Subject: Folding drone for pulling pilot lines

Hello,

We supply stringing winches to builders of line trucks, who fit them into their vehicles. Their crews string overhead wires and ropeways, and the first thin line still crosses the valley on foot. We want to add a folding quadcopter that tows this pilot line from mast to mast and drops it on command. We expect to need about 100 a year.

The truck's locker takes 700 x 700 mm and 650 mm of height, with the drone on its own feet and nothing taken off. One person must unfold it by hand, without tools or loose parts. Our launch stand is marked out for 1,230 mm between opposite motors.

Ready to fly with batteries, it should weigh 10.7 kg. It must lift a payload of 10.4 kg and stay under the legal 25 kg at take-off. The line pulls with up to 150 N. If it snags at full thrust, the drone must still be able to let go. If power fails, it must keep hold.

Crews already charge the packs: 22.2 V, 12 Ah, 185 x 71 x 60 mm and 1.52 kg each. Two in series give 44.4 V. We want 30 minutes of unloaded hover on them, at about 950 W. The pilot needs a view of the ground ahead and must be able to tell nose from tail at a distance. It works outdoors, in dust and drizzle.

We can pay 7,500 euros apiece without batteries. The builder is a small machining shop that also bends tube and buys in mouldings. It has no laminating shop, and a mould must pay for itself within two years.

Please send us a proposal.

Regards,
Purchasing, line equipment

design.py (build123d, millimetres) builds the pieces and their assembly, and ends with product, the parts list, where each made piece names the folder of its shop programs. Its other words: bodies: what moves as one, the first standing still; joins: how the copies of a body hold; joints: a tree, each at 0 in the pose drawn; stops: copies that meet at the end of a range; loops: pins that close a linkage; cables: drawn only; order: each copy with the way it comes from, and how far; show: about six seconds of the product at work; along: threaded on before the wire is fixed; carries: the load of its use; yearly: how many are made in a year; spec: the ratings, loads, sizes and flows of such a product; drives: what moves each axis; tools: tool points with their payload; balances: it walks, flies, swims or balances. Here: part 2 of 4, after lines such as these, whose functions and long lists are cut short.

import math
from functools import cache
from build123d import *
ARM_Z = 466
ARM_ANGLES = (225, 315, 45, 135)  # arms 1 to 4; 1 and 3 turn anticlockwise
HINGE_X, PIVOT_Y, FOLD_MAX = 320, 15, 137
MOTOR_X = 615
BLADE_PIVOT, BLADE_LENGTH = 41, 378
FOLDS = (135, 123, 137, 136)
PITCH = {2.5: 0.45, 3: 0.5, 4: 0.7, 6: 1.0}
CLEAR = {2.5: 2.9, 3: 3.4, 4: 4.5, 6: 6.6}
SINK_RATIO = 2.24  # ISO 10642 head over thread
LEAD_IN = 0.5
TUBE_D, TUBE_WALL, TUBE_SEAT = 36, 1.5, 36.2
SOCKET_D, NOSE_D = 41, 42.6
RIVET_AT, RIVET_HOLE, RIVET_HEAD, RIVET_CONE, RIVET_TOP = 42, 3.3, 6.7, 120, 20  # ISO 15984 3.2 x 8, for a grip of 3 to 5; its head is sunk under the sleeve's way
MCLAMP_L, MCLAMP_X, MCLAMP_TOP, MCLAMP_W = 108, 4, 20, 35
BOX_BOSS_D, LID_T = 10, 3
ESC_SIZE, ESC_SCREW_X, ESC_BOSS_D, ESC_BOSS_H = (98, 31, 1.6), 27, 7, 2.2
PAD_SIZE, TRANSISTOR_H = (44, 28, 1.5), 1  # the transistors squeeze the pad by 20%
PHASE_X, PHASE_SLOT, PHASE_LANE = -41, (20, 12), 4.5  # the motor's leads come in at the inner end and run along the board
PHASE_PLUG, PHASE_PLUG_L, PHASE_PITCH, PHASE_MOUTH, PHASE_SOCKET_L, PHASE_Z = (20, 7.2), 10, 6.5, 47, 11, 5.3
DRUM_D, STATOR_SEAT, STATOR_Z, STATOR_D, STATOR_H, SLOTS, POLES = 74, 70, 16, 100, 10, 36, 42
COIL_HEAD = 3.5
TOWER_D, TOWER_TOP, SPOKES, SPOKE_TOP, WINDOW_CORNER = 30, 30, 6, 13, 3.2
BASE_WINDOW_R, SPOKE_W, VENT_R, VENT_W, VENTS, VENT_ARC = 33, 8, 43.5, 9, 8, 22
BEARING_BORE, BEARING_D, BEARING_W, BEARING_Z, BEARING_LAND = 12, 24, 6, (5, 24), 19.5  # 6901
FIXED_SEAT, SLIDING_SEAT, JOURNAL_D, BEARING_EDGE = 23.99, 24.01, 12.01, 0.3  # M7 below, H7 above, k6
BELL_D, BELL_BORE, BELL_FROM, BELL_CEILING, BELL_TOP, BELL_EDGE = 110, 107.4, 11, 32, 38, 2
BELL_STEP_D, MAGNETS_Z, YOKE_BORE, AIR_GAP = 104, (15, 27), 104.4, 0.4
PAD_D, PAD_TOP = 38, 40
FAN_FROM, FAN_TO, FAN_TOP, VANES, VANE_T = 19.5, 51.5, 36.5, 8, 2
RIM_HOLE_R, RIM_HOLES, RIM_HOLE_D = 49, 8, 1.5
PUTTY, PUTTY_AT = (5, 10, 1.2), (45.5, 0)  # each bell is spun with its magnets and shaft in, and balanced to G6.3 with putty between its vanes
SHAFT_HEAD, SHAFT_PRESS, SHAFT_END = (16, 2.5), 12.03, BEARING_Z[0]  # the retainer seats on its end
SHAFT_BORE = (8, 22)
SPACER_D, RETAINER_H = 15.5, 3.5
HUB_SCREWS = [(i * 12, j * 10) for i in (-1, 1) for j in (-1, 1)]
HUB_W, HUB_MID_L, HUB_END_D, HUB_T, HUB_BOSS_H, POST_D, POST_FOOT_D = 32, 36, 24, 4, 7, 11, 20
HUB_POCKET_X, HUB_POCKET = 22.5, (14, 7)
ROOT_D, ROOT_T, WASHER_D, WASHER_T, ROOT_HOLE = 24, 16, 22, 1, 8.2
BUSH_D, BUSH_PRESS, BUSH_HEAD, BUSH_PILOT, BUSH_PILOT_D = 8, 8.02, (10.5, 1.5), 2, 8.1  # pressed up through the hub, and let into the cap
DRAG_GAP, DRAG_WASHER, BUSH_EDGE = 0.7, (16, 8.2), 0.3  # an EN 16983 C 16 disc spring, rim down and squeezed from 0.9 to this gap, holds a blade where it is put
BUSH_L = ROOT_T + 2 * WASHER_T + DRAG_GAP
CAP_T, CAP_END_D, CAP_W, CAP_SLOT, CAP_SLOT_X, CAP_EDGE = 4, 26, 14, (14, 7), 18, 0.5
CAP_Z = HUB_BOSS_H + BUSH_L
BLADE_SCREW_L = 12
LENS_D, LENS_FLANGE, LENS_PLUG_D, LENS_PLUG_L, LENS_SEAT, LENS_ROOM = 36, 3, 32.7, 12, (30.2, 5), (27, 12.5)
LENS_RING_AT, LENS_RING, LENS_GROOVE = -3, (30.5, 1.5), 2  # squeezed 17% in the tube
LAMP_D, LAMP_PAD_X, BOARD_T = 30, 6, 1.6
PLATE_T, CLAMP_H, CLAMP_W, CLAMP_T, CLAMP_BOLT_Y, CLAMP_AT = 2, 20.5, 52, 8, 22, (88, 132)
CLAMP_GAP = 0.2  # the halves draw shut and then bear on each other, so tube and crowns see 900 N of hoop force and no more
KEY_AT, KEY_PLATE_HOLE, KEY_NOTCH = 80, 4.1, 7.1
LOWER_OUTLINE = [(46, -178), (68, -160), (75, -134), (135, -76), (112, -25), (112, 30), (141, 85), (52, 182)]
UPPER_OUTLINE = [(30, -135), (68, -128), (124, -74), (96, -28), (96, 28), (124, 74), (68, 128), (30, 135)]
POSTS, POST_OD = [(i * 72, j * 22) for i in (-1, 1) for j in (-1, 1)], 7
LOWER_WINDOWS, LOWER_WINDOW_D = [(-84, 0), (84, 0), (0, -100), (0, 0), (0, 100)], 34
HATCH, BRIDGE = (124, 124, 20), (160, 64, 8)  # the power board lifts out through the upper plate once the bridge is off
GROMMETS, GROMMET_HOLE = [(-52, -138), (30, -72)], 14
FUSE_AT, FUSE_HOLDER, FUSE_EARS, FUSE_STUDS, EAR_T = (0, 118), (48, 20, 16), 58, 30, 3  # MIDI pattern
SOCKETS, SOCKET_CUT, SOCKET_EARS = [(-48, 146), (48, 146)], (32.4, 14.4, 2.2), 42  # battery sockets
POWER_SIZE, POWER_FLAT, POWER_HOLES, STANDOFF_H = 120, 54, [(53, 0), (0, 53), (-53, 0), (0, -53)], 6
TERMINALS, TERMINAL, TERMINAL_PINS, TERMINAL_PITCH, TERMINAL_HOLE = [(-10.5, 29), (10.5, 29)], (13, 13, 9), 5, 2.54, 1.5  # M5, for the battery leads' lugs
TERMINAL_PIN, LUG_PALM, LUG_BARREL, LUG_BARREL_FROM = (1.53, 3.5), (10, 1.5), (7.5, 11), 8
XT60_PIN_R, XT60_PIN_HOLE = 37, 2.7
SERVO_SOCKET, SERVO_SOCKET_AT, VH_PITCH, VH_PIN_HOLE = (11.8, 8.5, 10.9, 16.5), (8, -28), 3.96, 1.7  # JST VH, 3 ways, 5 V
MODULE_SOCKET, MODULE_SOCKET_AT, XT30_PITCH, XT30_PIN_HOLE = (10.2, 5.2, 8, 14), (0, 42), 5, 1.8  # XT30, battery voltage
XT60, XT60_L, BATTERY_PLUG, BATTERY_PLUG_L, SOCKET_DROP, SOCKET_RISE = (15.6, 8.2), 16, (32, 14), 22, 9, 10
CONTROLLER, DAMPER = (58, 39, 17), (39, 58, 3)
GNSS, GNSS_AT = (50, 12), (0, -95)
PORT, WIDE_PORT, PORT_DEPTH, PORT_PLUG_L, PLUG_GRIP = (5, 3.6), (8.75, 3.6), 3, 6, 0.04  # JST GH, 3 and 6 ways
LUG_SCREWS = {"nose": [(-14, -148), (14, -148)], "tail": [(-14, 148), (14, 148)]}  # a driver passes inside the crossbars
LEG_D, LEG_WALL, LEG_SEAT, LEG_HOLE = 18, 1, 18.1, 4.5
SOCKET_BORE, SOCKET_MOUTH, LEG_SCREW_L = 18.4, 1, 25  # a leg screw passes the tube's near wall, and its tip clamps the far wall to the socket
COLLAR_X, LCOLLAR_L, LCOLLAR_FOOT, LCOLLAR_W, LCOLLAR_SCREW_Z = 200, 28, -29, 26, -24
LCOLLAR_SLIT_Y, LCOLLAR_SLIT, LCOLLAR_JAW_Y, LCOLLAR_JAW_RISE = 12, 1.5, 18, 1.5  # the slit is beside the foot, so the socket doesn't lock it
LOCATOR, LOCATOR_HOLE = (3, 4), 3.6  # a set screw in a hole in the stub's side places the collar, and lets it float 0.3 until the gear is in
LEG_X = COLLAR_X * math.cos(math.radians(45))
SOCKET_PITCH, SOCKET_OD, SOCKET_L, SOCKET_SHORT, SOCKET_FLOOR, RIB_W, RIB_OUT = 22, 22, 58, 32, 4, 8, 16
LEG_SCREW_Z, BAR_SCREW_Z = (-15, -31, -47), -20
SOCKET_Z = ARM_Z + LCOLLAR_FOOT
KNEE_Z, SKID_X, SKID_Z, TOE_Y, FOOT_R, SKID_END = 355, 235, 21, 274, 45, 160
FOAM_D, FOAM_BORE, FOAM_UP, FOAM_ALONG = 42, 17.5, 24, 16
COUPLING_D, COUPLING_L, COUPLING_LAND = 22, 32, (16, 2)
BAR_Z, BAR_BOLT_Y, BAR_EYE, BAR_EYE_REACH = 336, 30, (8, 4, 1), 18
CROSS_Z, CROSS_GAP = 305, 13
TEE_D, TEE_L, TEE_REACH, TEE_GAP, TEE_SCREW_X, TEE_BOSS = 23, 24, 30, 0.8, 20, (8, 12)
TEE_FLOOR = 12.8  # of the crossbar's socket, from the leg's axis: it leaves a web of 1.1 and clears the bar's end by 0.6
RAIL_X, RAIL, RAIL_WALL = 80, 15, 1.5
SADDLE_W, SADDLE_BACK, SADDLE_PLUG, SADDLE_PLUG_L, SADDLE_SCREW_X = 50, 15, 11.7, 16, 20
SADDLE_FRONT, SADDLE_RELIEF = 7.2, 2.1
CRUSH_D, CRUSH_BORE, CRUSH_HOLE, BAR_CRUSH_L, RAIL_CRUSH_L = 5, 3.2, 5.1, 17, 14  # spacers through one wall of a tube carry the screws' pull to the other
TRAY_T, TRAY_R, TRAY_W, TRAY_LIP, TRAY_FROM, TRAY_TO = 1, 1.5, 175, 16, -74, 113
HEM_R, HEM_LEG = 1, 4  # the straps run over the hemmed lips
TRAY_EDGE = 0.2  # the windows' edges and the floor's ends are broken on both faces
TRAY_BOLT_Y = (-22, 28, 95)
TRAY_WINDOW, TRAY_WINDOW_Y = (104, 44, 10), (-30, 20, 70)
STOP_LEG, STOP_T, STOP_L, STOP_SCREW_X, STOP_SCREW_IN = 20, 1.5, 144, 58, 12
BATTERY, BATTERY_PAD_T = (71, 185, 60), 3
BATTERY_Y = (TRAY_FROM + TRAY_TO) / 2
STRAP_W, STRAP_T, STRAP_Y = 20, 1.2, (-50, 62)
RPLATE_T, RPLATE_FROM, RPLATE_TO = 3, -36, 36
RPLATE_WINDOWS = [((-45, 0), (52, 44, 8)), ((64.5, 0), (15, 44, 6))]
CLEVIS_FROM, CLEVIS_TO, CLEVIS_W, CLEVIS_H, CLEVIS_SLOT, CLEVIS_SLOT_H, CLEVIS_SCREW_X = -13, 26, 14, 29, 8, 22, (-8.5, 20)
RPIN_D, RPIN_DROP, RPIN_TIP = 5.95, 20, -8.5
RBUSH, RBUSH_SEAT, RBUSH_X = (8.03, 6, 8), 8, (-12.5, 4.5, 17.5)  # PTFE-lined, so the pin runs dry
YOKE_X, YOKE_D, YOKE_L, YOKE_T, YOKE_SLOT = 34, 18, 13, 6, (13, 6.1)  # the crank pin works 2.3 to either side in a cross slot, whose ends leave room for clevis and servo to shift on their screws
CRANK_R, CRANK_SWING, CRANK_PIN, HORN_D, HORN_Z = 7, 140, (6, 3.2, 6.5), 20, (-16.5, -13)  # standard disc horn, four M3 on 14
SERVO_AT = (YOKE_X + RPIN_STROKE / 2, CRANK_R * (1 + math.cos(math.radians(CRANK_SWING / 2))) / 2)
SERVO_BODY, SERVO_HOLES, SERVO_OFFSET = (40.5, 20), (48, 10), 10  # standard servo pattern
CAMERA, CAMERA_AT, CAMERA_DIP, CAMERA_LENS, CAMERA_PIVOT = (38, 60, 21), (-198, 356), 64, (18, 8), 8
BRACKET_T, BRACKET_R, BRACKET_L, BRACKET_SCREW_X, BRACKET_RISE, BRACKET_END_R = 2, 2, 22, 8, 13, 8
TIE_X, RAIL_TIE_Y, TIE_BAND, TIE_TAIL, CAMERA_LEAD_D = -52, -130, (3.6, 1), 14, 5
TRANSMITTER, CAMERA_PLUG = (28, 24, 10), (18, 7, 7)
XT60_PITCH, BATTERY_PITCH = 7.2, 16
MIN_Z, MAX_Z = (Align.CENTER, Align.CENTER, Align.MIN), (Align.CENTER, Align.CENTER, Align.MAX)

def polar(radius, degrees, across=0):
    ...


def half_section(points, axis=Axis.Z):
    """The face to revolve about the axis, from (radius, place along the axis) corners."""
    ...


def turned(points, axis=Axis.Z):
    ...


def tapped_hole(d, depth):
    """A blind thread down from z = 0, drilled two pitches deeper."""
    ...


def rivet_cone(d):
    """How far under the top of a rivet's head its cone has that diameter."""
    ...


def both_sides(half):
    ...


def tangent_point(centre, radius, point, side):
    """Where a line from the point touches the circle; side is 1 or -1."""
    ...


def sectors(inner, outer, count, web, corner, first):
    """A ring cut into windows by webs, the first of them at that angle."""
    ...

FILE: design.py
BELL_OUTSIDE = [(PAD_D / 2, PAD_TOP), (PAD_D / 2 + PAD_TOP - BELL_TOP, BELL_TOP), (BELL_D / 2, BELL_TOP), (BELL_D / 2, BELL_FROM)]
BELL_INSIDE = [(BELL_BORE / 2 + 0.4, BELL_FROM), (BELL_BORE / 2, BELL_FROM + 0.4), (BELL_BORE / 2, MAGNETS_Z[1]), (BELL_STEP_D / 2, MAGNETS_Z[1]), (BELL_STEP_D / 2, BELL_CEILING)]


def fan_pockets():
    return sectors(FAN_FROM, FAN_TO, VANES, VANE_T, 4.2, 180 / VANES)


def make_motor_bell():
    with BuildPart() as part:
        revolve(half_section(BELL_OUTSIDE + BELL_INSIDE + [(BEARING_BORE / 2, BELL_CEILING), (BEARING_BORE / 2, PAD_TOP - LEAD_IN), (BEARING_BORE / 2 + LEAD_IN, PAD_TOP)]))
        fillet(part.edges().filter_by_position(Axis.Z, BELL_TOP, BELL_TOP).sort_by(SortBy.RADIUS)[-1], BELL_EDGE)
        extrude(Plane.XY.offset(BELL_CEILING) * fan_pockets(), FAN_TOP - BELL_CEILING, dir=(0, 0, 1), mode=Mode.SUBTRACT)
        with Locations(*HUB_SCREWS):
            Hole(4 / 2)
        with PolarLocations(RIM_HOLE_R, RIM_HOLES):
            Hole(RIM_HOLE_D / 2)
    return part.part


SHAFT_TOP = PAD_TOP + SHAFT_HEAD[1]
SHAFT_OUTSIDE = [(JOURNAL_D / 2 - LEAD_IN, SHAFT_END), (JOURNAL_D / 2, SHAFT_END + LEAD_IN), (JOURNAL_D / 2, BELL_CEILING), (SHAFT_PRESS / 2, BELL_CEILING + LEAD_IN), (SHAFT_PRESS / 2, PAD_TOP),
                 (SHAFT_HEAD[0] / 2 - 0.02, PAD_TOP), (SHAFT_HEAD[0] / 2 - 0.02, SHAFT_TOP - LEAD_IN), (SHAFT_HEAD[0] / 2 - LEAD_IN, SHAFT_TOP)]


def make_motor_shaft():
    bore_r, floor = SHAFT_BORE[0] / 2, SHAFT_TOP - SHAFT_BORE[1]
    with BuildPart() as part:
        revolve(half_section([(0, SHAFT_END), *SHAFT_OUTSIDE, (bore_r, SHAFT_TOP), (bore_r, floor), (0, floor - 0.6 * bore_r)]))
        with Locations(Plane((0, 0, SHAFT_END), z_dir=(0, 0, -1))):
            add(tapped_hole(4, 9), mode=Mode.SUBTRACT)
    return part.part


def ring(outside, bore, height):
    with BuildPart() as part:
        Cylinder(outside / 2, height, align=MIN_Z)
        Hole(bore / 2)
    return part.part


SPACER_BORE, SPACER_H = BEARING_BORE + 0.1, BELL_CEILING - TOWER_TOP


def make_bell_spacer():
    return ring(SPACER_D, SPACER_BORE, SPACER_H)


def make_shaft_retainer():
    with BuildPart() as part:
        Cylinder(SPACER_D / 2, RETAINER_H, align=MAX_Z)
        CounterSinkHole(CLEAR[4] / 2, 4 * SINK_RATIO / 2, counter_sink_angle=90)
    return part.part


# ---------------------------------------------------------------- Propeller hub

PIVOTS = [(-BLADE_PIVOT, 0), (BLADE_PIVOT, 0)]


def hub_outline():
    with BuildSketch() as sketch:
        SlotCenterToCenter(2 * BLADE_PIVOT, HUB_END_D)
        Polygon(*both_sides([(HUB_MID_L / 2 - 1, -HUB_W / 2), (HUB_MID_L / 2 + 7, -HUB_END_D / 2), (HUB_MID_L / 2 + 7, HUB_END_D / 2), (HUB_MID_L / 2 - 1, HUB_W / 2)]), align=None)
        fillet(sketch.vertices().filter_by_position(Axis.X, -HUB_MID_L, HUB_MID_L), 6)
        with Locations((-HUB_POCKET_X, 0), (HUB_POCKET_X, 0)):
            SlotOverall(*HUB_POCKET, rotation=90, mode=Mode.SUBTRACT)
    return sketch.sketch


def make_propeller_hub():
    with BuildPart() as part:
        extrude(hub_outline(), HUB_T)
        with Locations(*PIVOTS):
            Cylinder(HUB_END_D / 2, HUB_BOSS_H, align=MIN_Z)
            Hole(BUSH_D / 2)
            Cone(BUSH_D / 2 + BUSH_EDGE, BUSH_D / 2, BUSH_EDGE, align=MIN_Z, mode=Mode.SUBTRACT)
        Cylinder(POST_FOOT_D / 2, HUB_BOSS_H, align=MIN_Z)
        Cylinder(POST_D / 2, CAP_Z, align=MIN_Z)
        revolve(half_section([(0, 0), (SHAFT_HEAD[0] / 2 + 0.3, 0), (SHAFT_HEAD[0] / 2, 0.3), (SHAFT_HEAD[0] / 2, SHAFT_HEAD[1] + 0.3), (0, SHAFT_HEAD[1] + 0.3)]), mode=Mode.SUBTRACT)
        with Locations(*HUB_SCREWS):
            Hole(CLEAR[4] / 2)
        with Locations((0, 0, CAP_Z)):
            add(tapped_hole(4, 8), mode=Mode.SUBTRACT)
    return part.part


def cap_outline():
    with BuildSketch() as sketch:
        Rectangle(2 * BLADE_PIVOT, CAP_W)
        with Locations(*PIVOTS):
            Circle(CAP_END_D / 2)
        fillet([v for v in sketch.vertices() if abs(abs(v.Y) - CAP_W / 2) < 0.01], 6)
        with Locations((-CAP_SLOT_X, 0), (CAP_SLOT_X, 0)):
            RectangleRounded(*CAP_SLOT, 2.6, mode=Mode.SUBTRACT)
    return sketch.sketch


def make_hub_cap():
    with BuildPart() as part:
        extrude(cap_outline(), CAP_T)
        chamfer(part.faces().sort_by(Axis.Z)[-1].edges(), CAP_EDGE)
        with Locations(*PIVOTS):
            Hole(CLEAR[6] / 2)
            Cylinder(BUSH_PILOT_D / 2, BUSH_PILOT, align=MIN_Z, mode=Mode.SUBTRACT)
        Hole(CLEAR[4] / 2)
    return part.part


BUSH_TOP, BUSH_FOOT = BUSH_L + BUSH_PILOT, -HUB_BOSS_H - BUSH_HEAD[1]
BUSH_OUTSIDE = [(BUSH_PRESS / 2 - BUSH_EDGE, BUSH_TOP), (BUSH_PRESS / 2, BUSH_TOP - BUSH_EDGE), (BUSH_PRESS / 2, -HUB_BOSS_H), (BUSH_HEAD[0] / 2, -HUB_BOSS_H), (BUSH_HEAD[0] / 2, BUSH_FOOT)]


def make_blade_bush():
    """The top of the hub's boss is at z = 0."""
    with BuildPart() as part:
        revolve(half_section([(0, BUSH_TOP), *BUSH_OUTSIDE, (0, BUSH_FOOT)]))
        Hole((6 - PITCH[6]) / 2)
        with Locations((0, 0, BUSH_TOP)):
            add(tapped_hole(6, BLADE_SCREW_L), mode=Mode.SUBTRACT)
    return part.part


def make_blade_washer():
    return ring(WASHER_D, ROOT_HOLE, WASHER_T)


# ---------------------------------------------------------------- Lamps

LENS_OUTSIDE = [(LENS_PLUG_D / 2 - 0.3, -LENS_PLUG_L), (LENS_PLUG_D / 2, 0.3 - LENS_PLUG_L), (LENS_PLUG_D / 2, 0), (LENS_D / 2, 0), (LENS_D / 2, LENS_FLANGE - LEAD_IN), (LENS_D / 2 - LEAD_IN, LENS_FLANGE)]
LENS_INSIDE = [(LENS_SEAT[0] / 2 + 0.3, -LENS_PLUG_L), (LENS_SEAT[0] / 2, 0.3 - LENS_PLUG_L), (LENS_SEAT[0] / 2, LENS_SEAT[1] - LENS_PLUG_L), (LENS_ROOM[0] / 2, LENS_SEAT[1] - LENS_PLUG_L),
               (LENS_ROOM[0] / 2, LENS_ROOM[1] - LENS_PLUG_L)]


def make_lamp_lens():
    with BuildPart() as part:
        revolve(half_section(LENS_OUTSIDE + [(0, LENS_FLANGE), (0, LENS_INSIDE[-1][1])] + LENS_INSIDE[::-1]))
        with Locations((0, 0, LENS_RING_AT - LENS_GROOVE / 2)):
            add(ring(LENS_D, LENS_RING[0], LENS_GROOVE), mode=Mode.SUBTRACT)
    return part.part


def make_lamp_board():
    with BuildPart() as part:
        Cylinder(LAMP_D / 2, BOARD_T, align=MIN_Z)
    return part.part


# ---------------------------------------------------------------- Centre frame

CLAMP_BOLTS = [polar(r, a, side * CLAMP_BOLT_Y) for a in ARM_ANGLES for r in CLAMP_AT for side in (-1, 1)]
SOCKET_SCREWS = [(x + side * SOCKET_EARS / 2, y) for x, y in SOCKETS for side in (-1, 1)]
CANOPY_SCREWS = LUG_SCREWS["nose"] + LUG_SCREWS["tail"]
FUSE_SCREWS = [(FUSE_AT[0] + side * FUSE_EARS / 2, FUSE_AT[1]) for side in (-1, 1)]
KEYS = [polar(KEY_AT, a) for a in ARM_ANGLES]
# Holes by their diameter
UPPER_HOLES = {CLEAR[3]: CLAMP_BOLTS + POSTS + FUSE_SCREWS}
LOWER_HOLES = {CLEAR[3]: CLAMP_BOLTS + POSTS + POWER_HOLES + SOCKET_SCREWS + CANOPY_SCREWS, KEY_PLATE_HOLE: KEYS}


def centre_plate(outline, holes):
    with BuildSketch() as sketch:
        Polygon(*both_sides(outline), align=None)
        fillet(sketch.vertices(), 12)
        for d, places in holes.items():
            with Locations(*places):
                Circle(d / 2, mode=Mode.SUBTRACT)
    return sketch.sketch


def make_lower_plate():
    with BuildPart() as part:
        with BuildSketch():
            add(centre_plate(LOWER_OUTLINE, LOWER_HOLES))
            with Locations(*LOWER_WINDOWS):
                Circle(LOWER_WINDOW_D / 2, mode=Mode.SUBTRACT)
            with Locations(*GROMMETS):
                Circle(GROMMET_HOLE / 2, mode=Mode.SUBTRACT)
            with Locations(*SOCKETS):
                RectangleRounded(*SOCKET_CUT, mode=Mode.SUBTRACT)
        extrude(amount=PLATE_T)
    return part.part


def make_upper_plate():
    with BuildPart() as part:
        with BuildSketch():
            add(centre_plate(UPPER_OUTLINE, UPPER_HOLES))
            RectangleRounded(*HATCH, mode=Mode.SUBTRACT)
        extrude(amount=PLATE_T)
    return part.part


def make_controller_bridge():
    with BuildPart() as part:
        with BuildSketch():
            RectangleRounded(*BRIDGE)
        extrude(amount=PLATE_T)
        with Locations(*POSTS):
            Hole(CLEAR[3] / 2)
    return part.part


def make_arm_clamp():
    """One half; the tube's axis is X."""
    with BuildPart() as part:
        with BuildSketch(Plane.YZ) as face:
            with Locations((0, CLAMP_GAP / 2)):
                Rectangle(CLAMP_W, CLAMP_H - CLAMP_GAP / 2, align=(Align.CENTER, Align.MIN))
            Circle(TUBE_D / 2, mode=Mode.SUBTRACT)
            chamfer([v for v in face.vertices() if abs(v.X) < CLAMP_BOLT_Y and v.Y < CLAMP_GAP], LEAD_IN)
        extrude(amount=CLAMP_T / 2, both=True)
        with Locations((0, -CLAMP_BOLT_Y), (0, CLAMP_BOLT_Y)):
            Hole(CLEAR[3] / 2)
    return part.part


def make_plate_post():
    with BuildPart() as part:
        Cylinder(POST_OD / 2, 2 * CLAMP_H, align=MIN_Z)
        chamfer(part.edges().filter_by(GeomType.CIRCLE), 0.3)
        with Locations(Plane.XY.offset(2 * CLAMP_H), Plane((0, 0, 0), z_dir=(0, 0, -1))):
            add(tapped_hole(3, 8), mode=Mode.SUBTRACT)
    return part.part


POWER_SIDE = POWER_FLAT * math.sqrt(2) - POWER_SIZE / 2
POWER_OUTLINE = both_sides([(POWER_SIDE, -POWER_SIZE / 2), (POWER_SIZE / 2, -POWER_SIDE), (POWER_SIZE / 2, POWER_SIDE), (POWER_SIDE, POWER_SIZE / 2)])


def make_power_board():
    with BuildPart() as part:
        with BuildSketch():
            Polygon(*POWER_OUTLINE, align=None)
        extrude(amount=BOARD_T)
        with Locations(*POWER_HOLES):
            Hole(3.2 / 2)
        with Locations(*TERMINALS):
            with GridLocations(TERMINAL_PITCH, TERMINAL_PITCH, TERMINAL_PINS, TERMINAL_PINS):
                Hole(TERMINAL_HOLE / 2)
        with Locations(*[polar(XT60_PIN_R, angle, side * XT60_PITCH / 2) for angle in ARM_ANGLES for side in (-1, 1)]):
            Hole(XT60_PIN_HOLE / 2)
        with Locations(SERVO_SOCKET_AT):
            with GridLocations(VH_PITCH, 0, 3, 1):
                Hole(VH_PIN_HOLE / 2)
        with Locations(MODULE_SOCKET_AT):
            with GridLocations(0, XT30_PITCH, 1, 2):
                Hole(XT30_PIN_HOLE / 2)
    return part.part


def make_damper_pad():
    with BuildPart() as part:
        with BuildSketch():
            RectangleRounded(*DAMPER[:2], 3)
        extrude(amount=DAMPER[2])
    return part.part


# ---------------------------------------------------------------- Landing gear

LCOLLAR_HOLES = [polar(SOCKET_PITCH / 2, a) for a in (45, 135, 225, 315)]


def leg_collar_outline():
    with BuildSketch() as sketch:
        Circle(SOCKET_D / 2)
        Polygon((-LCOLLAR_W / 2, 0), (-LCOLLAR_W / 2, LCOLLAR_FOOT), (LCOLLAR_SLIT_Y, LCOLLAR_FOOT), (LCOLLAR_JAW_Y, LCOLLAR_FOOT + LCOLLAR_JAW_RISE), (LCOLLAR_JAW_Y, 0), align=None)
        fillet([v for v in sketch.vertices() if LCOLLAR_SCREW_Z < v.Y < -1], 7)
        Circle(TUBE_SEAT / 2, mode=Mode.SUBTRACT)
    return sketch.sketch


def make_leg_collar():
    with BuildPart() as part:
        extrude(Plane.YZ * leg_collar_outline(), LCOLLAR_L / 2, both=True)
        chamfer([e for e in part.edges().filter_by(GeomType.CIRCLE) if abs(e.radius - TUBE_SEAT / 2) < 0.01], 0.3)
        with Locations((0, LCOLLAR_SLIT_Y + LCOLLAR_SLIT / 2)):
            Box(2 * LCOLLAR_L, LCOLLAR_SLIT, SOCKET_D, align=MAX_Z, mode=Mode.SUBTRACT)
        with Locations(Plane((0, LCOLLAR_SLIT_Y, LCOLLAR_SCREW_Z), z_dir=(0, 1, 0))):
            Cylinder(CLEAR[4] / 2, LCOLLAR_W, align=MIN_Z, mode=Mode.SUBTRACT)
            add(tapped_hole(4, LCOLLAR_SLIT_Y), mode=Mode.SUBTRACT)
        with Locations(Plane.XZ):
            Cylinder(LOCATOR[0] / 2, SOCKET_D, align=MIN_Z, mode=Mode.SUBTRACT)
        with Locations(*[Plane((x, y, LCOLLAR_FOOT), z_dir=(0, 0, -1)) for x, y in LCOLLAR_HOLES]):
            add(tapped_hole(4, 7.5), mode=Mode.SUBTRACT)
    return part.part


def socket_lobe(side):
    """One tube's socket with its screw rib, from above."""
    centre, corner = (0, side * SOCKET_PITCH / 2), (RIB_W / 2, side * (SOCKET_PITCH / 2 + RIB_OUT))
    with BuildSketch() as sketch:
        with Locations(centre):
            Circle(SOCKET_OD / 2)
        Polygon(*both_sides([tangent_point(centre, SOCKET_OD / 2, corner, -side), corner][::side]), align=None)
    return sketch.sketch


BORE_Y = (SOCKET_PITCH + SOCKET_BORE - LEG_D) / 2  # all of a bore's play is on its screws' side


def make_leg_socket():
    with BuildPart() as part:
        extrude(socket_lobe(-1), SOCKET_L, dir=(0, 0, -1))
        extrude(socket_lobe(1), SOCKET_SHORT, dir=(0, 0, -1))
        Box(SOCKET_OD, SOCKET_PITCH, SOCKET_SHORT, align=MAX_Z)
        for side, mouth in ((-1, -SOCKET_L), (1, -SOCKET_SHORT)):
            with Locations((0, side * BORE_Y)):
                add(turned([(0, -SOCKET_FLOOR), (SOCKET_BORE / 2, -SOCKET_FLOOR), (SOCKET_BORE / 2, mouth + SOCKET_MOUTH), (SOCKET_BORE / 2 + SOCKET_MOUTH, mouth), (0, mouth)]), mode=Mode.SUBTRACT)
            with Locations((0, side * SOCKET_PITCH / 2)):
                Hole(CLEAR[4] / 2)
        with Locations(*[Plane((0, -SOCKET_PITCH / 2, z), z_dir=(0, -1, 0)) for z in LEG_SCREW_Z], Plane((0, SOCKET_PITCH / 2, BAR_SCREW_Z), z_dir=(0, 1, 0))):
            Cylinder(4 / 2, RIB_OUT, align=MIN_Z, mode=Mode.SUBTRACT)
    return part.part


# Corners of the front right leg's centre line, and where the crossbar meets it
LEG_TOP = Vector(LEG_X, -LEG_X - SOCKET_PITCH / 2, SOCKET_Z - SOCKET_FLOOR)
LEG_KNEE, LEG_TOE, LEG_END = Vector(LEG_TOP.X, LEG_TOP.Y, KNEE_Z), Vector(SKID_X, -TOE_Y, SKID_Z), Vector(SKID_X, -SKID_END - COUPLING_LAND[1] / 2, SKID_Z)
LEG_CORNERS = [p - LEG_TOP for p in (LEG_TOP, LEG_KNEE, LEG_TOE, LEG_END)]
LEG_WAY = (LEG_TOE - LEG_KNEE).normalized()
TEE_AT = LEG_KNEE + LEG_WAY * ((CROSS_Z - KNEE_Z) / LEG_WAY.Z)
TEE_PLANE = Plane(TEE_AT, x_dir=(1, 0, 0), z_dir=(0, -LEG_WAY.Y, -LEG_WAY.Z))
TEE_LEAN = math.degrees(math.asin(LEG_WAY.X))
CROSS_Y = -TEE_AT.Y
FOOT_BEND = LEG_WAY.get_angle(Vector(0, 1, 0))
FOOT_TANGENT = FOOT_R * math.tan(math.radians(FOOT_BEND / 2))


def bent_line(corners, radius):
    """Straights and bends of one radius through the corners."""
    edges, start = [], corners[0]
    for before, corner, after in zip(corners, corners[1:], corners[2:]):
        way_in, way_out = (corner - before).normalized(), (after - corner).normalized()
        tangent = radius * math.tan(math.radians(way_in.get_angle(way_out) / 2))
        edges += [Edge.make_line(start, corner - way_in * tangent), Edge.make_tangent_arc(corner - way_in * tangent, way_in, corner + way_out * tangent)]
        start = corner + way_out * tangent
    return Wire(edges + [Edge.make_line(start, corners[-1])])


def bent_tube(corners, radius, outside, bore):
    with BuildPart() as part:
        with BuildSketch(Plane(corners[0], z_dir=corners[1] - corners[0])):
            Circle(outside / 2)
            Circle(bore / 2, mode=Mode.SUBTRACT)
        sweep(path=bent_line(corners, radius))
    return part.part


@cache
def make_right_leg():
    """Its origin is the middle of its upper end."""
    with BuildPart() as part:
        add(bent_tube(LEG_CORNERS, FOOT_R, LEG_D, LEG_D - 2 * LEG_WALL))
        with Locations(*[Plane((0, 0, z + SOCKET_FLOOR), z_dir=(0, -1, 0)) for z in LEG_SCREW_Z]):
            Cylinder(LEG_HOLE / 2, LEG_D, align=MIN_Z, mode=Mode.SUBTRACT)
        with Locations(Plane(TEE_AT - LEG_TOP, z_dir=TEE_PLANE.y_dir)):
            Hole(CLEAR[3] / 2, LEG_D)
    return part.part


def make_left_leg():
    with BuildPart() as part:
        add(mirror(make_right_leg(), Plane.YZ, mode=Mode.PRIVATE))
    return part.part


BAR_HALF, BAR_DROP = LEG_X - SOCKET_PITCH / 2, LEG_TOP.Z - BAR_Z
BAR_CORNERS = [Vector(0, -BAR_HALF, 0), Vector(0, -BAR_HALF, -BAR_DROP), Vector(0, BAR_HALF, -BAR_DROP), Vector(0, BAR_HALF, 0)]


def make_side_bar():
    with BuildPart() as part:
        add(bent_tube(BAR_CORNERS, FOOT_R, LEG_D, LEG_D - 2 * LEG_WALL))
        with Locations(*[Plane((0, side * BAR_HALF, BAR_SCREW_Z + SOCKET_FLOOR), z_dir=(0, -side, 0)) for side in (-1, 1)]):
            Cylinder(LEG_HOLE / 2, LEG_D, align=MIN_Z, mode=Mode.SUBTRACT)
        with Locations((0, BAR_BOLT_Y, -BAR_DROP)):
            Hole(CLEAR[3] / 2, LEG_D)
    return part.part


SKID_L = 2 * SKID_END - COUPLING_LAND[1]


def make_skid():
    return ring(LEG_D, LEG_D - 2 * LEG_WALL, SKID_L)


COUPLING_BORE = [(LEG_SEAT / 2 + LEAD_IN, COUPLING_L / 2), (LEG_SEAT / 2, COUPLING_L / 2 - LEAD_IN), (LEG_SEAT / 2, COUPLING_LAND[1] / 2), (COUPLING_LAND[0] / 2, COUPLING_LAND[1] / 2)]


def make_skid_coupling():
    with BuildPart() as part:
        half = [(COUPLING_D / 2, COUPLING_L / 2 - LEAD_IN), (COUPLING_D / 2 - LEAD_IN, COUPLING_L / 2), *COUPLING_BORE]
        revolve(half_section(half + [(r, -z) for r, z in reversed(half)]))
    return part.part


CROSS_HALF = round(TEE_AT.X - CROSS_GAP)
# The crossbar's holes: place along it, and the side from which each is drilled; the spacers go in there, until they seat on the far wall
SADDLE_HOLES = [(side * RAIL_X + k * SADDLE_SCREW_X, (0, -1, 0)) for side in (-1, 1) for k in (-1, 1)]
BRACKET_HOLES = [(side * BRACKET_SCREW_X, (0, 0, -1)) for side in (-1, 1)]
CROSS_HOLES = [(side * (TEE_AT.X - TEE_SCREW_X), tuple(TEE_PLANE.y_dir)) for side in (-1, 1)] + SADDLE_HOLES + BRACKET_HOLES
CRUSH_SEAT = math.sqrt((LEG_D / 2 - LEG_WALL) ** 2 - (CRUSH_D / 2) ** 2)


def make_crossbar():
    with BuildPart() as part:
        with BuildSketch(Plane.YZ):
            Circle(LEG_D / 2)
            Circle(LEG_D / 2 - LEG_WALL, mode=Mode.SUBTRACT)
        extrude(amount=CROSS_HALF, both=True)
        with Locations(*[Plane((x, 0, 0), z_dir=way) for x, way in CROSS_HOLES]):
            Hole(CLEAR[3] / 2, LEG_D)
        with Locations(*[Plane((x, 0, 0), z_dir=way) for x, way in SADDLE_HOLES + BRACKET_HOLES]):
            Cylinder(CRUSH_HOLE / 2, LEG_D, align=MIN_Z, mode=Mode.SUBTRACT)
    return part.part


@cache
def make_right_tee_shell():
    """Half of the clamp between a leg and a crossbar; both axes lie in XZ."""
    with BuildPart() as part:
        Cylinder(TEE_D / 2, TEE_L, rotation=(0, -TEE_LEAN, 0))
        Cylinder(TEE_D / 2 - 0.3, TEE_REACH, rotation=(0, -90, 0), align=MIN_Z)
        with Locations((0, 0), (-TEE_SCREW_X, 0)):
            Cylinder(TEE_BOSS[0] / 2, 2 * TEE_BOSS[1], rotation=(90, 0, 0))
        Cylinder(LEG_D / 2, 2 * TEE_L, rotation=(0, -TEE_LEAN, 0), mode=Mode.SUBTRACT)
        with Locations((-TEE_FLOOR, 0)):
            Cylinder(LEG_D / 2, TEE_REACH, rotation=(0, -90, 0), align=MIN_Z, mode=Mode.SUBTRACT)
        with Locations((0, 0), (-TEE_SCREW_X, 0)):
            Cylinder(CLEAR[3] / 2, 2 * TEE_D, rotation=(90, 0, 0), mode=Mode.SUBTRACT)
        split(bisect_by=Plane.XZ.offset(TEE_GAP / 2))
    return part.part


def make_left_tee_shell():
    with BuildPart() as part:
        add(mirror(make_right_tee_shell(), Plane.XZ, mode=Mode.PRIVATE))
    return part.part

def saddle_outline():
    with BuildSketch() as sketch:
        Polygon(*both_sides([(SADDLE_W / 2, SADDLE_FRONT), (SADDLE_W / 2, SADDLE_BACK), (SADDLE_PLUG / 2, SADDLE_BACK), (SADDLE_PLUG / 2, SADDLE_BACK + SADDLE_PLUG_L)]), align=None)
        chamfer(sketch.vertices().group_by(Axis.Y)[-1], 1)
        with Locations(*[(side * (SADDLE_PLUG / 2 + SADDLE_RELIEF), SADDLE_BACK) for side in (-1, 1)]):  # cutter relief, so that the rail's end seats
            Circle(SADDLE_RELIEF, mode=Mode.SUBTRACT)
    return sketch.sketch


def make_rail_saddle():
    """The crossbar's axis is X, and the rail runs along +Y."""
    with BuildPart() as part:
        extrude(saddle_outline(), SADDLE_PLUG / 2, both=True)
        Cylinder(LEG_D / 2, 2 * SADDLE_W, rotation=(0, 90, 0), mode=Mode.SUBTRACT)
        with Locations((-SADDLE_SCREW_X, 0), (SADDLE_SCREW_X, 0)):
            Cylinder(3 / 2, 4 * SADDLE_BACK, rotation=(90, 0, 0), mode=Mode.SUBTRACT)
    return part.part


RAIL_HALF = math.floor(CROSS_Y - SADDLE_BACK)


def make_rail():
    with BuildPart() as part:
        with BuildSketch(Plane.XZ):
            Rectangle(RAIL, RAIL)
            Rectangle(RAIL - 2 * RAIL_WALL, RAIL - 2 * RAIL_WALL, mode=Mode.SUBTRACT)
        extrude(amount=RAIL_HALF, both=True)
        with Locations(*[(0, y) for y in TRAY_BOLT_Y]):
            Hole(CLEAR[3] / 2)
            Cylinder(CRUSH_HOLE / 2, RAIL, align=MAX_Z, mode=Mode.SUBTRACT)
    return part.part


# ---------------------------------------------------------------- Battery tray

TRAY_BOLTS = [(side * RAIL_X, y) for y in TRAY_BOLT_Y for side in (-1, 1)]
STOP_SCREWS = [(side * STOP_SCREW_X, y) for y in (TRAY_FROM - STOP_T + STOP_SCREW_IN, TRAY_TO + STOP_T - STOP_SCREW_IN) for side in (-1, 1)]


def tray_windows():
    with BuildSketch() as sketch:
        with Locations(*[(0, y) for y in TRAY_WINDOW_Y]):
            RectangleRounded(*TRAY_WINDOW)
    return sketch.sketch


def channel_section(width, height, thickness, radius):
    """A bent U, open upward, with its underside at 0."""
    with BuildSketch() as sketch:
        Rectangle(width, height, align=(Align.CENTER, Align.MIN))
        fillet(sketch.vertices().group_by(Axis.Y)[0], radius + thickness)
        with Locations((0, thickness + height)):
            RectangleRounded(width - 2 * thickness, 2 * height, radius, mode=Mode.SUBTRACT)
    return sketch.sketch


def tray_section():
    outer = HEM_R + TRAY_T
    with BuildSketch() as hem:
        Circle(outer)
        Circle(HEM_R, mode=Mode.SUBTRACT)
        Rectangle(2 * outer, outer, align=(Align.CENTER, Align.MAX), mode=Mode.SUBTRACT)
        with Locations((-outer, 0)):
            Rectangle(TRAY_T, HEM_LEG, align=(Align.MIN, Align.MAX))
    with BuildSketch() as sketch:
        with Locations((TRAY_W / 2 - outer, TRAY_LIP - outer)):
            add(hem.sketch)
        mirror(about=Plane.YZ)
        add(channel_section(TRAY_W, TRAY_LIP - outer, TRAY_T, TRAY_R))
    return sketch.sketch


def make_battery_tray():
    with BuildPart() as part:
        extrude(Plane.XZ.offset(-BATTERY_Y) * tray_section(), (TRAY_TO - TRAY_FROM) / 2, both=True)
        extrude(tray_windows(), TRAY_T, mode=Mode.SUBTRACT)
        chamfer([e for face in part.faces().filter_by(Plane.XY) for wire in face.inner_wires() for e in wire.edges()], TRAY_EDGE)
        with Locations(*TRAY_BOLTS, *STOP_SCREWS):
            Hole(CLEAR[3] / 2)
    return part.part


def make_battery_stop():
    with BuildPart() as part:
        with BuildSketch(Plane.YZ):
            Polygon((0, 0), (STOP_LEG, 0), (STOP_LEG, STOP_T), (STOP_T, STOP_T), (STOP_T, STOP_LEG), (0, STOP_LEG), align=None)
        extrude(amount=STOP_L / 2, both=True)
        with Locations((-STOP_SCREW_X, STOP_SCREW_IN), (STOP_SCREW_X, STOP_SCREW_IN)):
            Hole(CLEAR[3] / 2)
    return part.part


def battery_pad_outline():
    with BuildSketch() as sketch:
        with Locations((0, BATTERY_Y)):
            RectangleRounded(2 * BATTERY[0], BATTERY[1], 4)
        add(tray_windows(), mode=Mode.SUBTRACT)
        with Locations(*STOP_SCREWS):
            Circle(4, mode=Mode.SUBTRACT)
    return sketch.sketch


def make_battery_pad():
    with BuildPart() as part:
        extrude(battery_pad_outline(), BATTERY_PAD_T)
    return part.part


# ---------------------------------------------------------------- Line release

SERVO_CENTRE = (SERVO_AT[0], SERVO_AT[1] - SERVO_OFFSET)
SERVO_SCREWS = [(SERVO_CENTRE[0] + i * SERVO_HOLES[1] / 2, SERVO_CENTRE[1] + j * SERVO_HOLES[0] / 2) for i in (-1, 1) for j in (-1, 1)]


def release_plate_outline():
    with BuildSketch() as sketch:
        with Locations((0, (RPLATE_FROM + RPLATE_TO) / 2)):
            RectangleRounded(2 * RAIL_X + RAIL, RPLATE_TO - RPLATE_FROM, 5)
        with Locations(SERVO_CENTRE):
            RectangleRounded(SERVO_BODY[1] + 0.6, SERVO_BODY[0] + 0.6, 1, mode=Mode.SUBTRACT)
        for at, size in RPLATE_WINDOWS:
            with Locations(at):
                RectangleRounded(*size, mode=Mode.SUBTRACT)
        with Locations(*TRAY_BOLTS[:4]):
            Circle(CLEAR[3] / 2, mode=Mode.SUBTRACT)
        with Locations(*[(x, 0) for x in CLEVIS_SCREW_X]):
            Circle(CLEAR[4] / 2, mode=Mode.SUBTRACT)
    return sketch.sketch


def make_release_plate():
    with BuildPart() as part:
        extrude(release_plate_outline(), RPLATE_T)
        with Locations(*SERVO_SCREWS):
            Hole(3 / 2)
    return part.part


def make_clevis():
    with BuildPart() as part:
        with BuildSketch(Plane.XZ) as side:
            with Locations((CLEVIS_FROM, 0)):
                Rectangle(CLEVIS_TO - CLEVIS_FROM, CLEVIS_H, align=(Align.MIN, Align.MAX))
            with Locations((0, -CLEVIS_H)):
                SlotOverall(2 * CLEVIS_SLOT_H, CLEVIS_SLOT, rotation=90, mode=Mode.SUBTRACT)
            fillet(side.vertices().group_by(Axis.Y)[0], 3)
        extrude(amount=CLEVIS_W / 2, both=True)
        with Locations(Plane((0, 0, -RPIN_DROP), z_dir=(1, 0, 0))):
            Hole(RBUSH_SEAT / 2)
        with Locations(*[(x, 0) for x in CLEVIS_SCREW_X]):
            add(tapped_hole(4, 11), mode=Mode.SUBTRACT)
    return part.part


YOKE_FROM, YOKE_TO = YOKE_X - YOKE_L / 2, YOKE_X + YOKE_L / 2
RPIN_OUTSIDE = [(RPIN_D / 2 - LEAD_IN, RPIN_TIP), (RPIN_D / 2, RPIN_TIP + LEAD_IN), (RPIN_D / 2, YOKE_FROM - 1), (RPIN_D / 2 + 1, YOKE_FROM), (YOKE_D / 2, YOKE_FROM), (YOKE_D / 2, YOKE_TO)]


def yoke_slot():
    with BuildSketch() as sketch:
        with Locations((YOKE_X, 0)):
            SlotOverall(*YOKE_SLOT, rotation=90)
    return sketch.sketch


def make_release_pin():
    with BuildPart() as part:
        revolve(half_section([(0, RPIN_TIP), *RPIN_OUTSIDE, (0, YOKE_TO)], Axis.X), Axis.X)
        with Locations(*[(YOKE_X, 0, side * (YOKE_T + YOKE_D) / 2) for side in (-1, 1)]):
            Box(2 * YOKE_L, 2 * YOKE_D, YOKE_D, mode=Mode.SUBTRACT)
        extrude(yoke_slot(), YOKE_T, both=True, mode=Mode.SUBTRACT)
    return part.part


def make_crank_pin():
    """A hard sleeve, screwed tight to the horn."""
    return ring(*CRANK_PIN)


# ---------------------------------------------------------------- Camera bracket

CAMERA_PLACE = Pos(0, *CAMERA_AT) * Rot(CAMERA_DIP, 0, 0)
BRACKET_PLACE = Pos(0, -CROSS_Y, CROSS_Z + LEG_D / 2)
BRACKET_W = CAMERA[0] + 2 * BRACKET_T
BRACKET_PIVOT = tuple((BRACKET_PLACE.inverse() * CAMERA_PLACE * Pos(0, -CAMERA_PIVOT, 0)).position)[1:]


def bracket_cheek():
    """Seen from the side, with the base's underside at 0."""
    front, back = (-BRACKET_L / 2, BRACKET_RISE), (BRACKET_L / 2, BRACKET_RISE + BRACKET_L / 2)
    with BuildSketch() as sketch:
        Polygon((-BRACKET_L / 2, 0), (BRACKET_L / 2, 0), back, tangent_point(BRACKET_PIVOT, BRACKET_END_R, back, 1), tangent_point(BRACKET_PIVOT, BRACKET_END_R, front, -1), front, align=None)
        with Locations(BRACKET_PIVOT):
            Circle(BRACKET_END_R)
            Circle(CLEAR[3] / 2, mode=Mode.SUBTRACT)
        fillet([v for v in sketch.vertices() if min(math.dist((v.X, v.Y), p) for p in (front, back)) < 0.01], 4)
    return sketch.sketch


def make_camera_bracket():
    with BuildPart() as part:
        extrude(Plane.XZ * channel_section(BRACKET_W, 2 * BRACKET_PIVOT[1], BRACKET_T, BRACKET_R), 2 * BRACKET_L, both=True)
        extrude(Plane.YZ * bracket_cheek(), BRACKET_W, both=True, mode=Mode.INTERSECT)
        with Locations((-BRACKET_SCREW_X, 0), (BRACKET_SCREW_X, 0)):
            Hole(CLEAR[3] / 2)
    return part.part


# ---------------------------------------------------------------- Standard parts

def screw(head, d, length, key, key_depth):
    """head: its outline from the shank outward and up; the hexagon socket is sunk into its top."""
    with BuildPart() as part:
        revolve(half_section([(0, -length), (0.38 * d, -length), (d / 2, 0.12 * d - length), *head, (0, head[-1][1])]))
        with BuildSketch(Plane.XY.offset(head[-1][1])):
            RegularPolygon(key / 2, 6, major_radius=False)
        extrude(amount=-key_depth, mode=Mode.SUBTRACT)
    return part.part


@cache
def cap_screw(d, length):
    head, key = {3: (5.5, 2.5), 4: (7, 3)}[d]
    return screw([(d / 2, 0), (head / 2, 0), (head / 2, 0.9 * d), (0.45 * head, d)], d, length, key, 0.55 * d)


@cache
def button_screw(d, length):
    head, key = {3: (5.7, 2), 4: (7.6, 2.5), 5: (9.5, 3)}[d]
    return screw([(d / 2, 0), (head / 2, 0), (head / 2, 0.08 * d), (0.45 * head, 0.22 * d), (0.35 * head, 0.42 * d), (0.22 * head, 0.55 * d)], d, length, key, 0.33 * d)


@cache
def sunk_screw(d, length):
    return screw([(d / 2, -0.62 * d), (d * SINK_RATIO / 2, 0)], d, length, {3: 2, 4: 2.5}[d], 0.44 * d)


def make_blade_screw():
    return screw([(3, 0), (6.8, 0), (6.8, 1.2), (5, 1.3), (4.2, 2.5), (2.8, 3.3)], 6, BLADE_SCREW_L, 4, 2.1)


@cache
def lock_nut(d):
    flats, hexagon_h, height = {3: (5.5, 2.4, 4), 4: (7, 2.9, 5)}[d]
    with BuildPart() as part:
        with BuildSketch():
            RegularPolygon(flats / 2, 6, major_radius=False)
        extrude(amount=hexagon_h)
        with Locations((0, 0, hexagon_h)):
            Cone(flats / 2 - 0.15, 0.4 * flats, height - hexagon_h, align=MIN_Z)
        Hole(d / 2)
    return part.part


def dowel(d, length):
    return turned([(0, 0), (0.4 * d, 0), (d / 2, 0.1 * d), (d / 2, length - 0.1 * d), (0.4 * d, length), (0, length)])


def bearing_ring(outside, bore):
    with BuildPart() as part:
        add(ring(outside, bore, BEARING_W))
        chamfer(part.edges().filter_by(GeomType.CIRCLE), BEARING_EDGE)
    return part.part


def make_rivet():
    """Drawn as set, with its bulb inside the tube."""
    grip, shank = RIVET_TOP - TUBE_D / 2 + TUBE_WALL + 0.1, RIVET_HOLE / 2
    return turned([(0.8, 0), (RIVET_HEAD / 2, 0), (shank, -rivet_cone(RIVET_HOLE)), (shank, -grip), (shank + 0.5, -grip - 0.1), (shank + 0.5, -grip - 0.9), (shank - 0.3, -grip - 1.6),
                   (0, -grip - 1.6), (0, -1), (0.8, -1)])


def set_screw(d, length):
    return screw([(d / 2, 0)], d, length, d / 2, 0.4 * d)


def make_bar_eye():
    """A lashing tab under the side bar's nut."""
    width, eye, thickness = BAR_EYE
    with BuildPart() as part:
        with BuildSketch():
            with Locations((BAR_EYE_REACH / 2, 0)):
                SlotCenterToCenter(BAR_EYE_REACH, width)
            Circle(CLEAR[3] / 2, mode=Mode.SUBTRACT)
            with Locations((BAR_EYE_REACH, 0)):
                Circle(eye / 2, mode=Mode.SUBTRACT)
        extrude(amount=-thickness)
    return part.part


def make_terminal():
    with BuildPart() as part:
        Box(*TERMINAL, align=MIN_Z)
        with GridLocations(TERMINAL_PITCH, TERMINAL_PITCH, TERMINAL_PINS, TERMINAL_PINS):
            Cylinder(TERMINAL_PIN[0] / 2, TERMINAL_PIN[1], align=MAX_Z)
        with Locations((0, 0, TERMINAL[2])):
            Hole(5 / 2, TERMINAL[2] - 1)
    return part.part


def make_cable_lug():
    (palm_d, palm_t), (barrel_d, barrel_l) = LUG_PALM, LUG_BARREL
    with BuildPart() as part:
        with BuildSketch():
            with Locations((0, LUG_BARREL_FROM / 2)):
                SlotCenterToCenter(LUG_BARREL_FROM, palm_d, rotation=90)
            Circle(5.3 / 2, mode=Mode.SUBTRACT)
        extrude(amount=palm_t)
        with Locations(Plane((0, LUG_BARREL_FROM, barrel_d / 2 + 0.2), z_dir=(0, 1, 0))):
            Cylinder(barrel_d / 2, barrel_l, align=MIN_Z)
    return part.part


def make_putty():
    with BuildPart() as part:
        with BuildSketch():
            SlotOverall(PUTTY[1], PUTTY[0], rotation=90)
        extrude(amount=-PUTTY[2])
    return part.part


def make_phase_grommet():
    with BuildPart() as part:
        for z, height, more in ((-1, 1, 2), (0, LID_T, 0), (LID_T, 1, 2)):
            with BuildSketch(Plane.XY.offset(z)):
                SlotOverall(PHASE_SLOT[0] + more, PHASE_SLOT[1] + more, rotation=90)
                SlotOverall(PHASE_SLOT[0] - 3, PHASE_SLOT[1] - 3, rotation=90, mode=Mode.SUBTRACT)
            extrude(amount=height)
    return part.part


def o_ring(bore, cord):
    with BuildPart() as part:
        Torus((bore + cord) / 2, cord / 2)
    return part.part


def make_insert():
    with BuildPart() as part:
        Cylinder(2, 4, align=MAX_Z)
        Hole(3 / 2)
    return part.part


def lead_grip(leads):
    """A split grommet that closes on its leads when it is pushed into the plate."""
    hole, lip = GROMMET_HOLE / 2, GROMMET_HOLE / 2 + 1.5
    with BuildPart() as part:
        revolve(half_section([(0, -2), (lip, -2), (lip, 0), (hole, 0), (hole, PLATE_T), (lip, PLATE_T), (hole, PLATE_T + 2), (0, PLATE_T + 2)]))
        for x, y, d in leads:
            with Locations((x, y)):
                Hole(d / 2)
    return part.part


# ---------------------------------------------------------------- Bought units

def make_stator():
    """Laminations with a coil on every tooth"""
    with BuildPart() as part:
        with BuildSketch():
            Circle(STATOR_D / 2)
            Circle(STATOR_SEAT / 2, mode=Mode.SUBTRACT)
            with PolarLocations(STATOR_D / 2, SLOTS, 180 / SLOTS):
                Rectangle(STATOR_D - DRUM_D - 3, 1.6, mode=Mode.SUBTRACT)
        extrude(amount=STATOR_H)
        with Locations((0, 0, STATOR_H / 2)):
            with PolarLocations(VENT_R, SLOTS):
                Box(9, 5, STATOR_H + 2 * COIL_HEAD)
    return part.part


def make_magnet_ring():
    """A steel yoke with its magnets"""
    with BuildPart() as part:
        with BuildSketch():
            Circle(BELL_BORE / 2 - 0.03)
            Circle(YOKE_BORE / 2, mode=Mode.SUBTRACT)
            with PolarLocations(STATOR_D / 2 + AIR_GAP, POLES):
                Rectangle(2.2, 6, align=(Align.MIN, Align.CENTER))
        extrude(amount=MAGNETS_Z[1] - MAGNETS_Z[0])
    return part.part


PHASE_FACE = Plane((PHASE_MOUTH, 0, PHASE_Z), x_dir=(0, 1, 0), z_dir=(-1, 0, 0))


def make_motor_controller():
    """A board with its power transistors underneath, capacitors along its edges and a keyed phase socket at its outer end"""
    length, width, thickness = ESC_SIZE
    with BuildPart() as part:
        with BuildSketch():
            RectangleRounded(length, width, 3)
            Rectangle(PHASE_MOUTH + PHASE_SOCKET_L, PHASE_PLUG[0], align=(Align.MIN, Align.CENTER))
            with Locations((-ESC_SCREW_X, 0), (ESC_SCREW_X, 0)):
                Circle(1.6, mode=Mode.SUBTRACT)
        extrude(amount=thickness)
        with GridLocations(7, 14, 6, 2):
            Box(5, 6, TRANSISTOR_H, align=MAX_Z)
        with Locations((0, 0, thickness + 2.9), (-37, 0, thickness + 2.9)):
            with GridLocations(1, 24, 1, 2):
                Cylinder(3, 20, rotation=(0, 90, 0))
        with Locations((-16, 0, thickness), (16, 0, thickness)):
            Box(7, 7, 1.2, align=MIN_Z)
        with Locations(PHASE_FACE):
            Box(PHASE_PLUG[0], 2 * (PHASE_Z - thickness), PHASE_SOCKET_L, align=MAX_Z)
        extrude(PHASE_FACE * keyed_outline(PHASE_PLUG[0] - 2, PHASE_PLUG[1] - 2), -7, mode=Mode.SUBTRACT)
    return part.part


def make_fuse_holder():
    """With its cover shut; the leads go in at +Y"""
    with BuildPart() as part:
        Box(*FUSE_HOLDER, align=MIN_Z)
        fillet(part.edges().filter_by(Axis.Z), 2)
        chamfer(part.edges().group_by(Axis.Z)[-1], 1)
        with BuildSketch():
            SlotCenterToCenter(FUSE_EARS, 9)
        extrude(amount=EAR_T)
        with Locations((-FUSE_EARS / 2, 0), (FUSE_EARS / 2, 0)):
            Hole(CLEAR[3] / 2)
    return part.part


def port(length, height, end, across):
    """A port in a unit's front (-1) or rear (1) end, facing out."""
    return Plane((across, end * length / 2, height / 2), x_dir=(1, 0, 0), z_dir=(0, end, 0))


def module(length, width, height, ports=()):
    """A cased electronic unit with keyed ports in its ends"""
    with BuildPart() as part:
        Box(width, length, height, align=MIN_Z)
        fillet(part.edges().filter_by(Axis.Z), 3)
        chamfer(part.edges().group_by(Axis.Z)[-1], 1)
        for end, across, size in ports:
            extrude(port(length, height, end, across) * keyed_outline(*size), -PORT_DEPTH, mode=Mode.SUBTRACT)
    return part.part


def port_plug(size):
    with BuildPart() as part:
        extrude(Plane.XY.offset(-PORT_DEPTH) * keyed_outline(*size, PLUG_GRIP), PORT_PLUG_L)
    return part.part


def board_socket(size):
    length, width, height, _ = size
    with BuildPart() as part:
        Box(length, width, height, align=MIN_Z)
        extrude(Plane.XY.offset(2) * keyed_outline(length - 1.5, width - 1.5), height, mode=Mode.SUBTRACT)
    return part.part


def board_plug(size):
    length, width, _, mated = size
    with BuildPart() as part:
        extrude(Plane.XY.offset(2) * keyed_outline(length - 1.5, width - 1.5, PLUG_GRIP), mated - 2)
    return part.part


def make_satellite_receiver():
    with BuildPart() as part:
        Cylinder(GNSS[0] / 2, GNSS[1], align=MIN_Z)
        fillet(part.edges().sort_by(Axis.Z)[-1], 4)
    return part.part


def keyed_outline(width, height, grip=0):
    """The outline of a plug: one end is bevelled, so that it fits one way only."""
    width, height = width + grip, height + grip
    return Face(Wire.make_polygon([(-width / 2, -height / 2), (width / 2 - height / 3, -height / 2), (width / 2, -height / 6), (width / 2, height / 6), (width / 2 - height / 3, height / 2), (-width / 2, height / 2)]))


def make_arm_socket():
    """XT60, lying on the board; its mouth is at z = 0, and its bevelled end is minus."""
    with BuildPart() as part:
        Box(*XT60, XT60_L, align=MAX_Z)
        extrude(keyed_outline(XT60[0] - 2, XT60[1] - 2), -7, mode=Mode.SUBTRACT)
    return part.part


def plug(size, length):
    with BuildPart() as part:
        extrude(keyed_outline(*size), length)
        extrude(keyed_outline(size[0] - 2, size[1] - 2, PLUG_GRIP), -6.5)
    return part.part


def make_battery_socket():
    """For a panel; its flange stands on z = 0."""
    with BuildPart() as part:
        with BuildSketch(Plane.XY.offset(-SOCKET_DROP)):
            RectangleRounded(*BATTERY_PLUG, 2.2)
        extrude(amount=SOCKET_DROP + SOCKET_RISE)
        with BuildSketch():
            SlotCenterToCenter(SOCKET_EARS, 8)
        extrude(amount=EAR_T)
        with Locations((-SOCKET_EARS / 2, 0), (SOCKET_EARS / 2, 0)):
            Hole(3.2 / 2)
        extrude(Plane((0, 0, -SOCKET_DROP), x_dir=(1, 0, 0), z_dir=(0, 0, -1)) * keyed_outline(BATTERY_PLUG[0] - 2, BATTERY_PLUG[1] - 2), -7, mode=Mode.SUBTRACT)
    return part.part


def make_battery():
    with BuildPart() as part:
        Box(*BATTERY, align=MIN_Z)
        fillet(part.edges(), 3)
    return part.part


def make_strap():
    with BuildPart() as part:
        with BuildSketch(Plane.XZ):
            side, top = TRAY_W / 2, TRAY_T + BATTERY_PAD_T + BATTERY[2]
            inside = Polygon(*both_sides([(side, -RAIL), (side, TRAY_LIP), (BATTERY[0], top - 1), (BATTERY[0] - 1.5, top)]), align=None)
            offset(amount=STRAP_T)
            add(inside, mode=Mode.SUBTRACT)
        extrude(amount=STRAP_W / 2, both=True)
    return part.part


FOAM_CORNERS = [LEG_TOE - LEG_WAY * (FOOT_TANGENT + FOAM_UP), LEG_TOE, LEG_TOE + Vector(0, FOOT_TANGENT + FOAM_ALONG, 0)]
FOAM_PLANE = Plane(LEG_TOE, x_dir=(0, 1, 0), z_dir=Vector(0, 1, 0).cross(-LEG_WAY))


def make_foam_foot():
    """A straight sleeve as sold, drawn as it sits on the bend, which lies in XY."""
    with BuildPart() as part:
        add(bent_tube([FOAM_PLANE.to_local_coords(p) for p in FOAM_CORNERS], FOOT_R, FOAM_D, FOAM_BORE))
        ends = [f for f in part.faces() if f.geom_type == GeomType.PLANE]
        fillet([f.outer_wire().edge() for f in ends], 3)
    return part.part


def make_servo():
    """Its output is on the Z axis and points down; the ears bear on z = 0."""
    with BuildPart() as part:
        with Locations((-SERVO_OFFSET, 0, -10)):
            Box(*SERVO_BODY, 26, align=MIN_Z)
        fillet(part.edges().filter_by(Axis.Z), 1.5)
        with Locations((-SERVO_OFFSET, 0)):
            Box(SERVO_HOLES[0] + 7, SERVO_BODY[1] - 1, 2.5, align=MAX_Z)
            with GridLocations(*SERVO_HOLES, 2, 2):
                Hole(CLEAR[3] / 2)
        Cylinder(6.5, 12, align=MAX_Z)
        with Locations((0, 0, -12)):
            Cylinder(3.02, 6, align=MIN_Z, mode=Mode.SUBTRACT)
    return part.part


def make_servo_horn():
    with BuildPart() as part:
        with BuildSketch(Plane.XY.offset(HORN_Z[0])):
            Circle(HORN_D / 2)
        extrude(amount=HORN_Z[1] - HORN_Z[0])
        with Locations((0, 0, HORN_Z[1])):
            Cylinder(3, 7, align=MIN_Z)
        with PolarLocations(CRANK_R, 4):
            Hole(3 / 2)
    return part.part


def make_camera():
    """Its lens looks along -Y."""
    (width, length, height), (lens_d, lens_l) = CAMERA, CAMERA_LENS
    with BuildPart() as part:
        Box(*CAMERA)
        chamfer(part.edges().filter_by(Axis.Z).group_by(Axis.Y)[0], 6)
        fillet(part.edges(), 2)
        with Locations(Plane.XZ.offset(length / 2)):
            add(turned([(0, 0), (lens_d / 2, 0), (lens_d / 2, lens_l), (lens_d / 2 - 2, lens_l), (lens_d / 2 - 3, lens_l - 1), (0, lens_l - 0.5)]))
        with Locations((0, length / 2 - 12, height / 2)):  # buttons
            Cylinder(3.5, 1)
        with Locations((0, length / 2 - 23, height / 2)):
            Cylinder(1.5, 1)
        with Locations(*[Plane((side * width / 2, -CAMERA_PIVOT, 0), z_dir=(side, 0, 0)) for side in (-1, 1)]):
            Hole(3 / 2, 6)
        extrude(port(length, 0, 1, 0) * keyed_outline(*PORT), -PORT_DEPTH, mode=Mode.SUBTRACT)
    return part.part


def make_camera_plug():
    """Angled: its lead leaves toward -X."""
    with BuildPart() as part:
        with Locations((PORT[0] - CAMERA_PLUG[0] / 2, 0)):
            Box(*CAMERA_PLUG, align=MIN_Z)
        fillet(part.edges().filter_by(Axis.X), 1.5)
        extrude(keyed_outline(*PORT, PLUG_GRIP), -PORT_DEPTH)
    return part.part


def make_cable_tie():
    """Round the crossbar and the lead that lies on it."""
    with BuildPart() as part:
        with BuildSketch(Plane.YZ):
            top = (0, LEG_D / 2 + CAMERA_LEAD_D + 2.5)
            Circle(LEG_D / 2)
            Polygon(*both_sides([tangent_point((0, 0), LEG_D / 2, (2.5, top[1] - 2), -1), (2.5, top[1] - 2)]), align=None)
            inside = offset(amount=0.01)
            offset(amount=TIE_BAND[1])
            add(inside, mode=Mode.SUBTRACT)
            with Locations((-LEG_D / 2 - 2.5, 0)):
                Rectangle(4, 5)
        extrude(amount=TIE_BAND[0] / 2, both=True)
    return part.part


def make_rail_tie():
    width, thickness = TIE_BAND
    with BuildPart() as part:
        with BuildSketch(Plane.XZ):
            RectangleRounded(RAIL + 2 * thickness, RAIL + 2 * thickness, thickness)
            with Locations((RAIL / 2, 0)):
                Rectangle(5, 5, align=(Align.MIN, Align.CENTER))
                Rectangle(TIE_TAIL, thickness, align=(Align.MIN, Align.CENTER))
            Rectangle(RAIL, RAIL, mode=Mode.SUBTRACT)
        extrude(amount=width / 2, both=True)
    return part.part


# ---------------------------------------------------------------- Where things stand

FLIP, ALONG_X = Rot(180, 0, 0), Rot(0, 90, 0)
ARMS = range(4)
ARM = [Pos(0, 0, ARM_Z) * Rot(0, 0, angle) for angle in ARM_ANGLES]
HINGE = [arm * Pos(HINGE_X, 0, 0) for arm in ARM]
FOLDED = [hinge * Pos(0, PIVOT_Y, 0) * Rot(0, 0, fold) * Pos(0, -PIVOT_Y, 0) for hinge, fold in zip(HINGE, FOLDS)]
MOUNT = [folded * Pos(MOTOR_X - HINGE_X, 0, 0) for folded in FOLDED]
BOX = [mount * Pos(0, 0, MCLAMP_TOP) for mount in MOUNT]
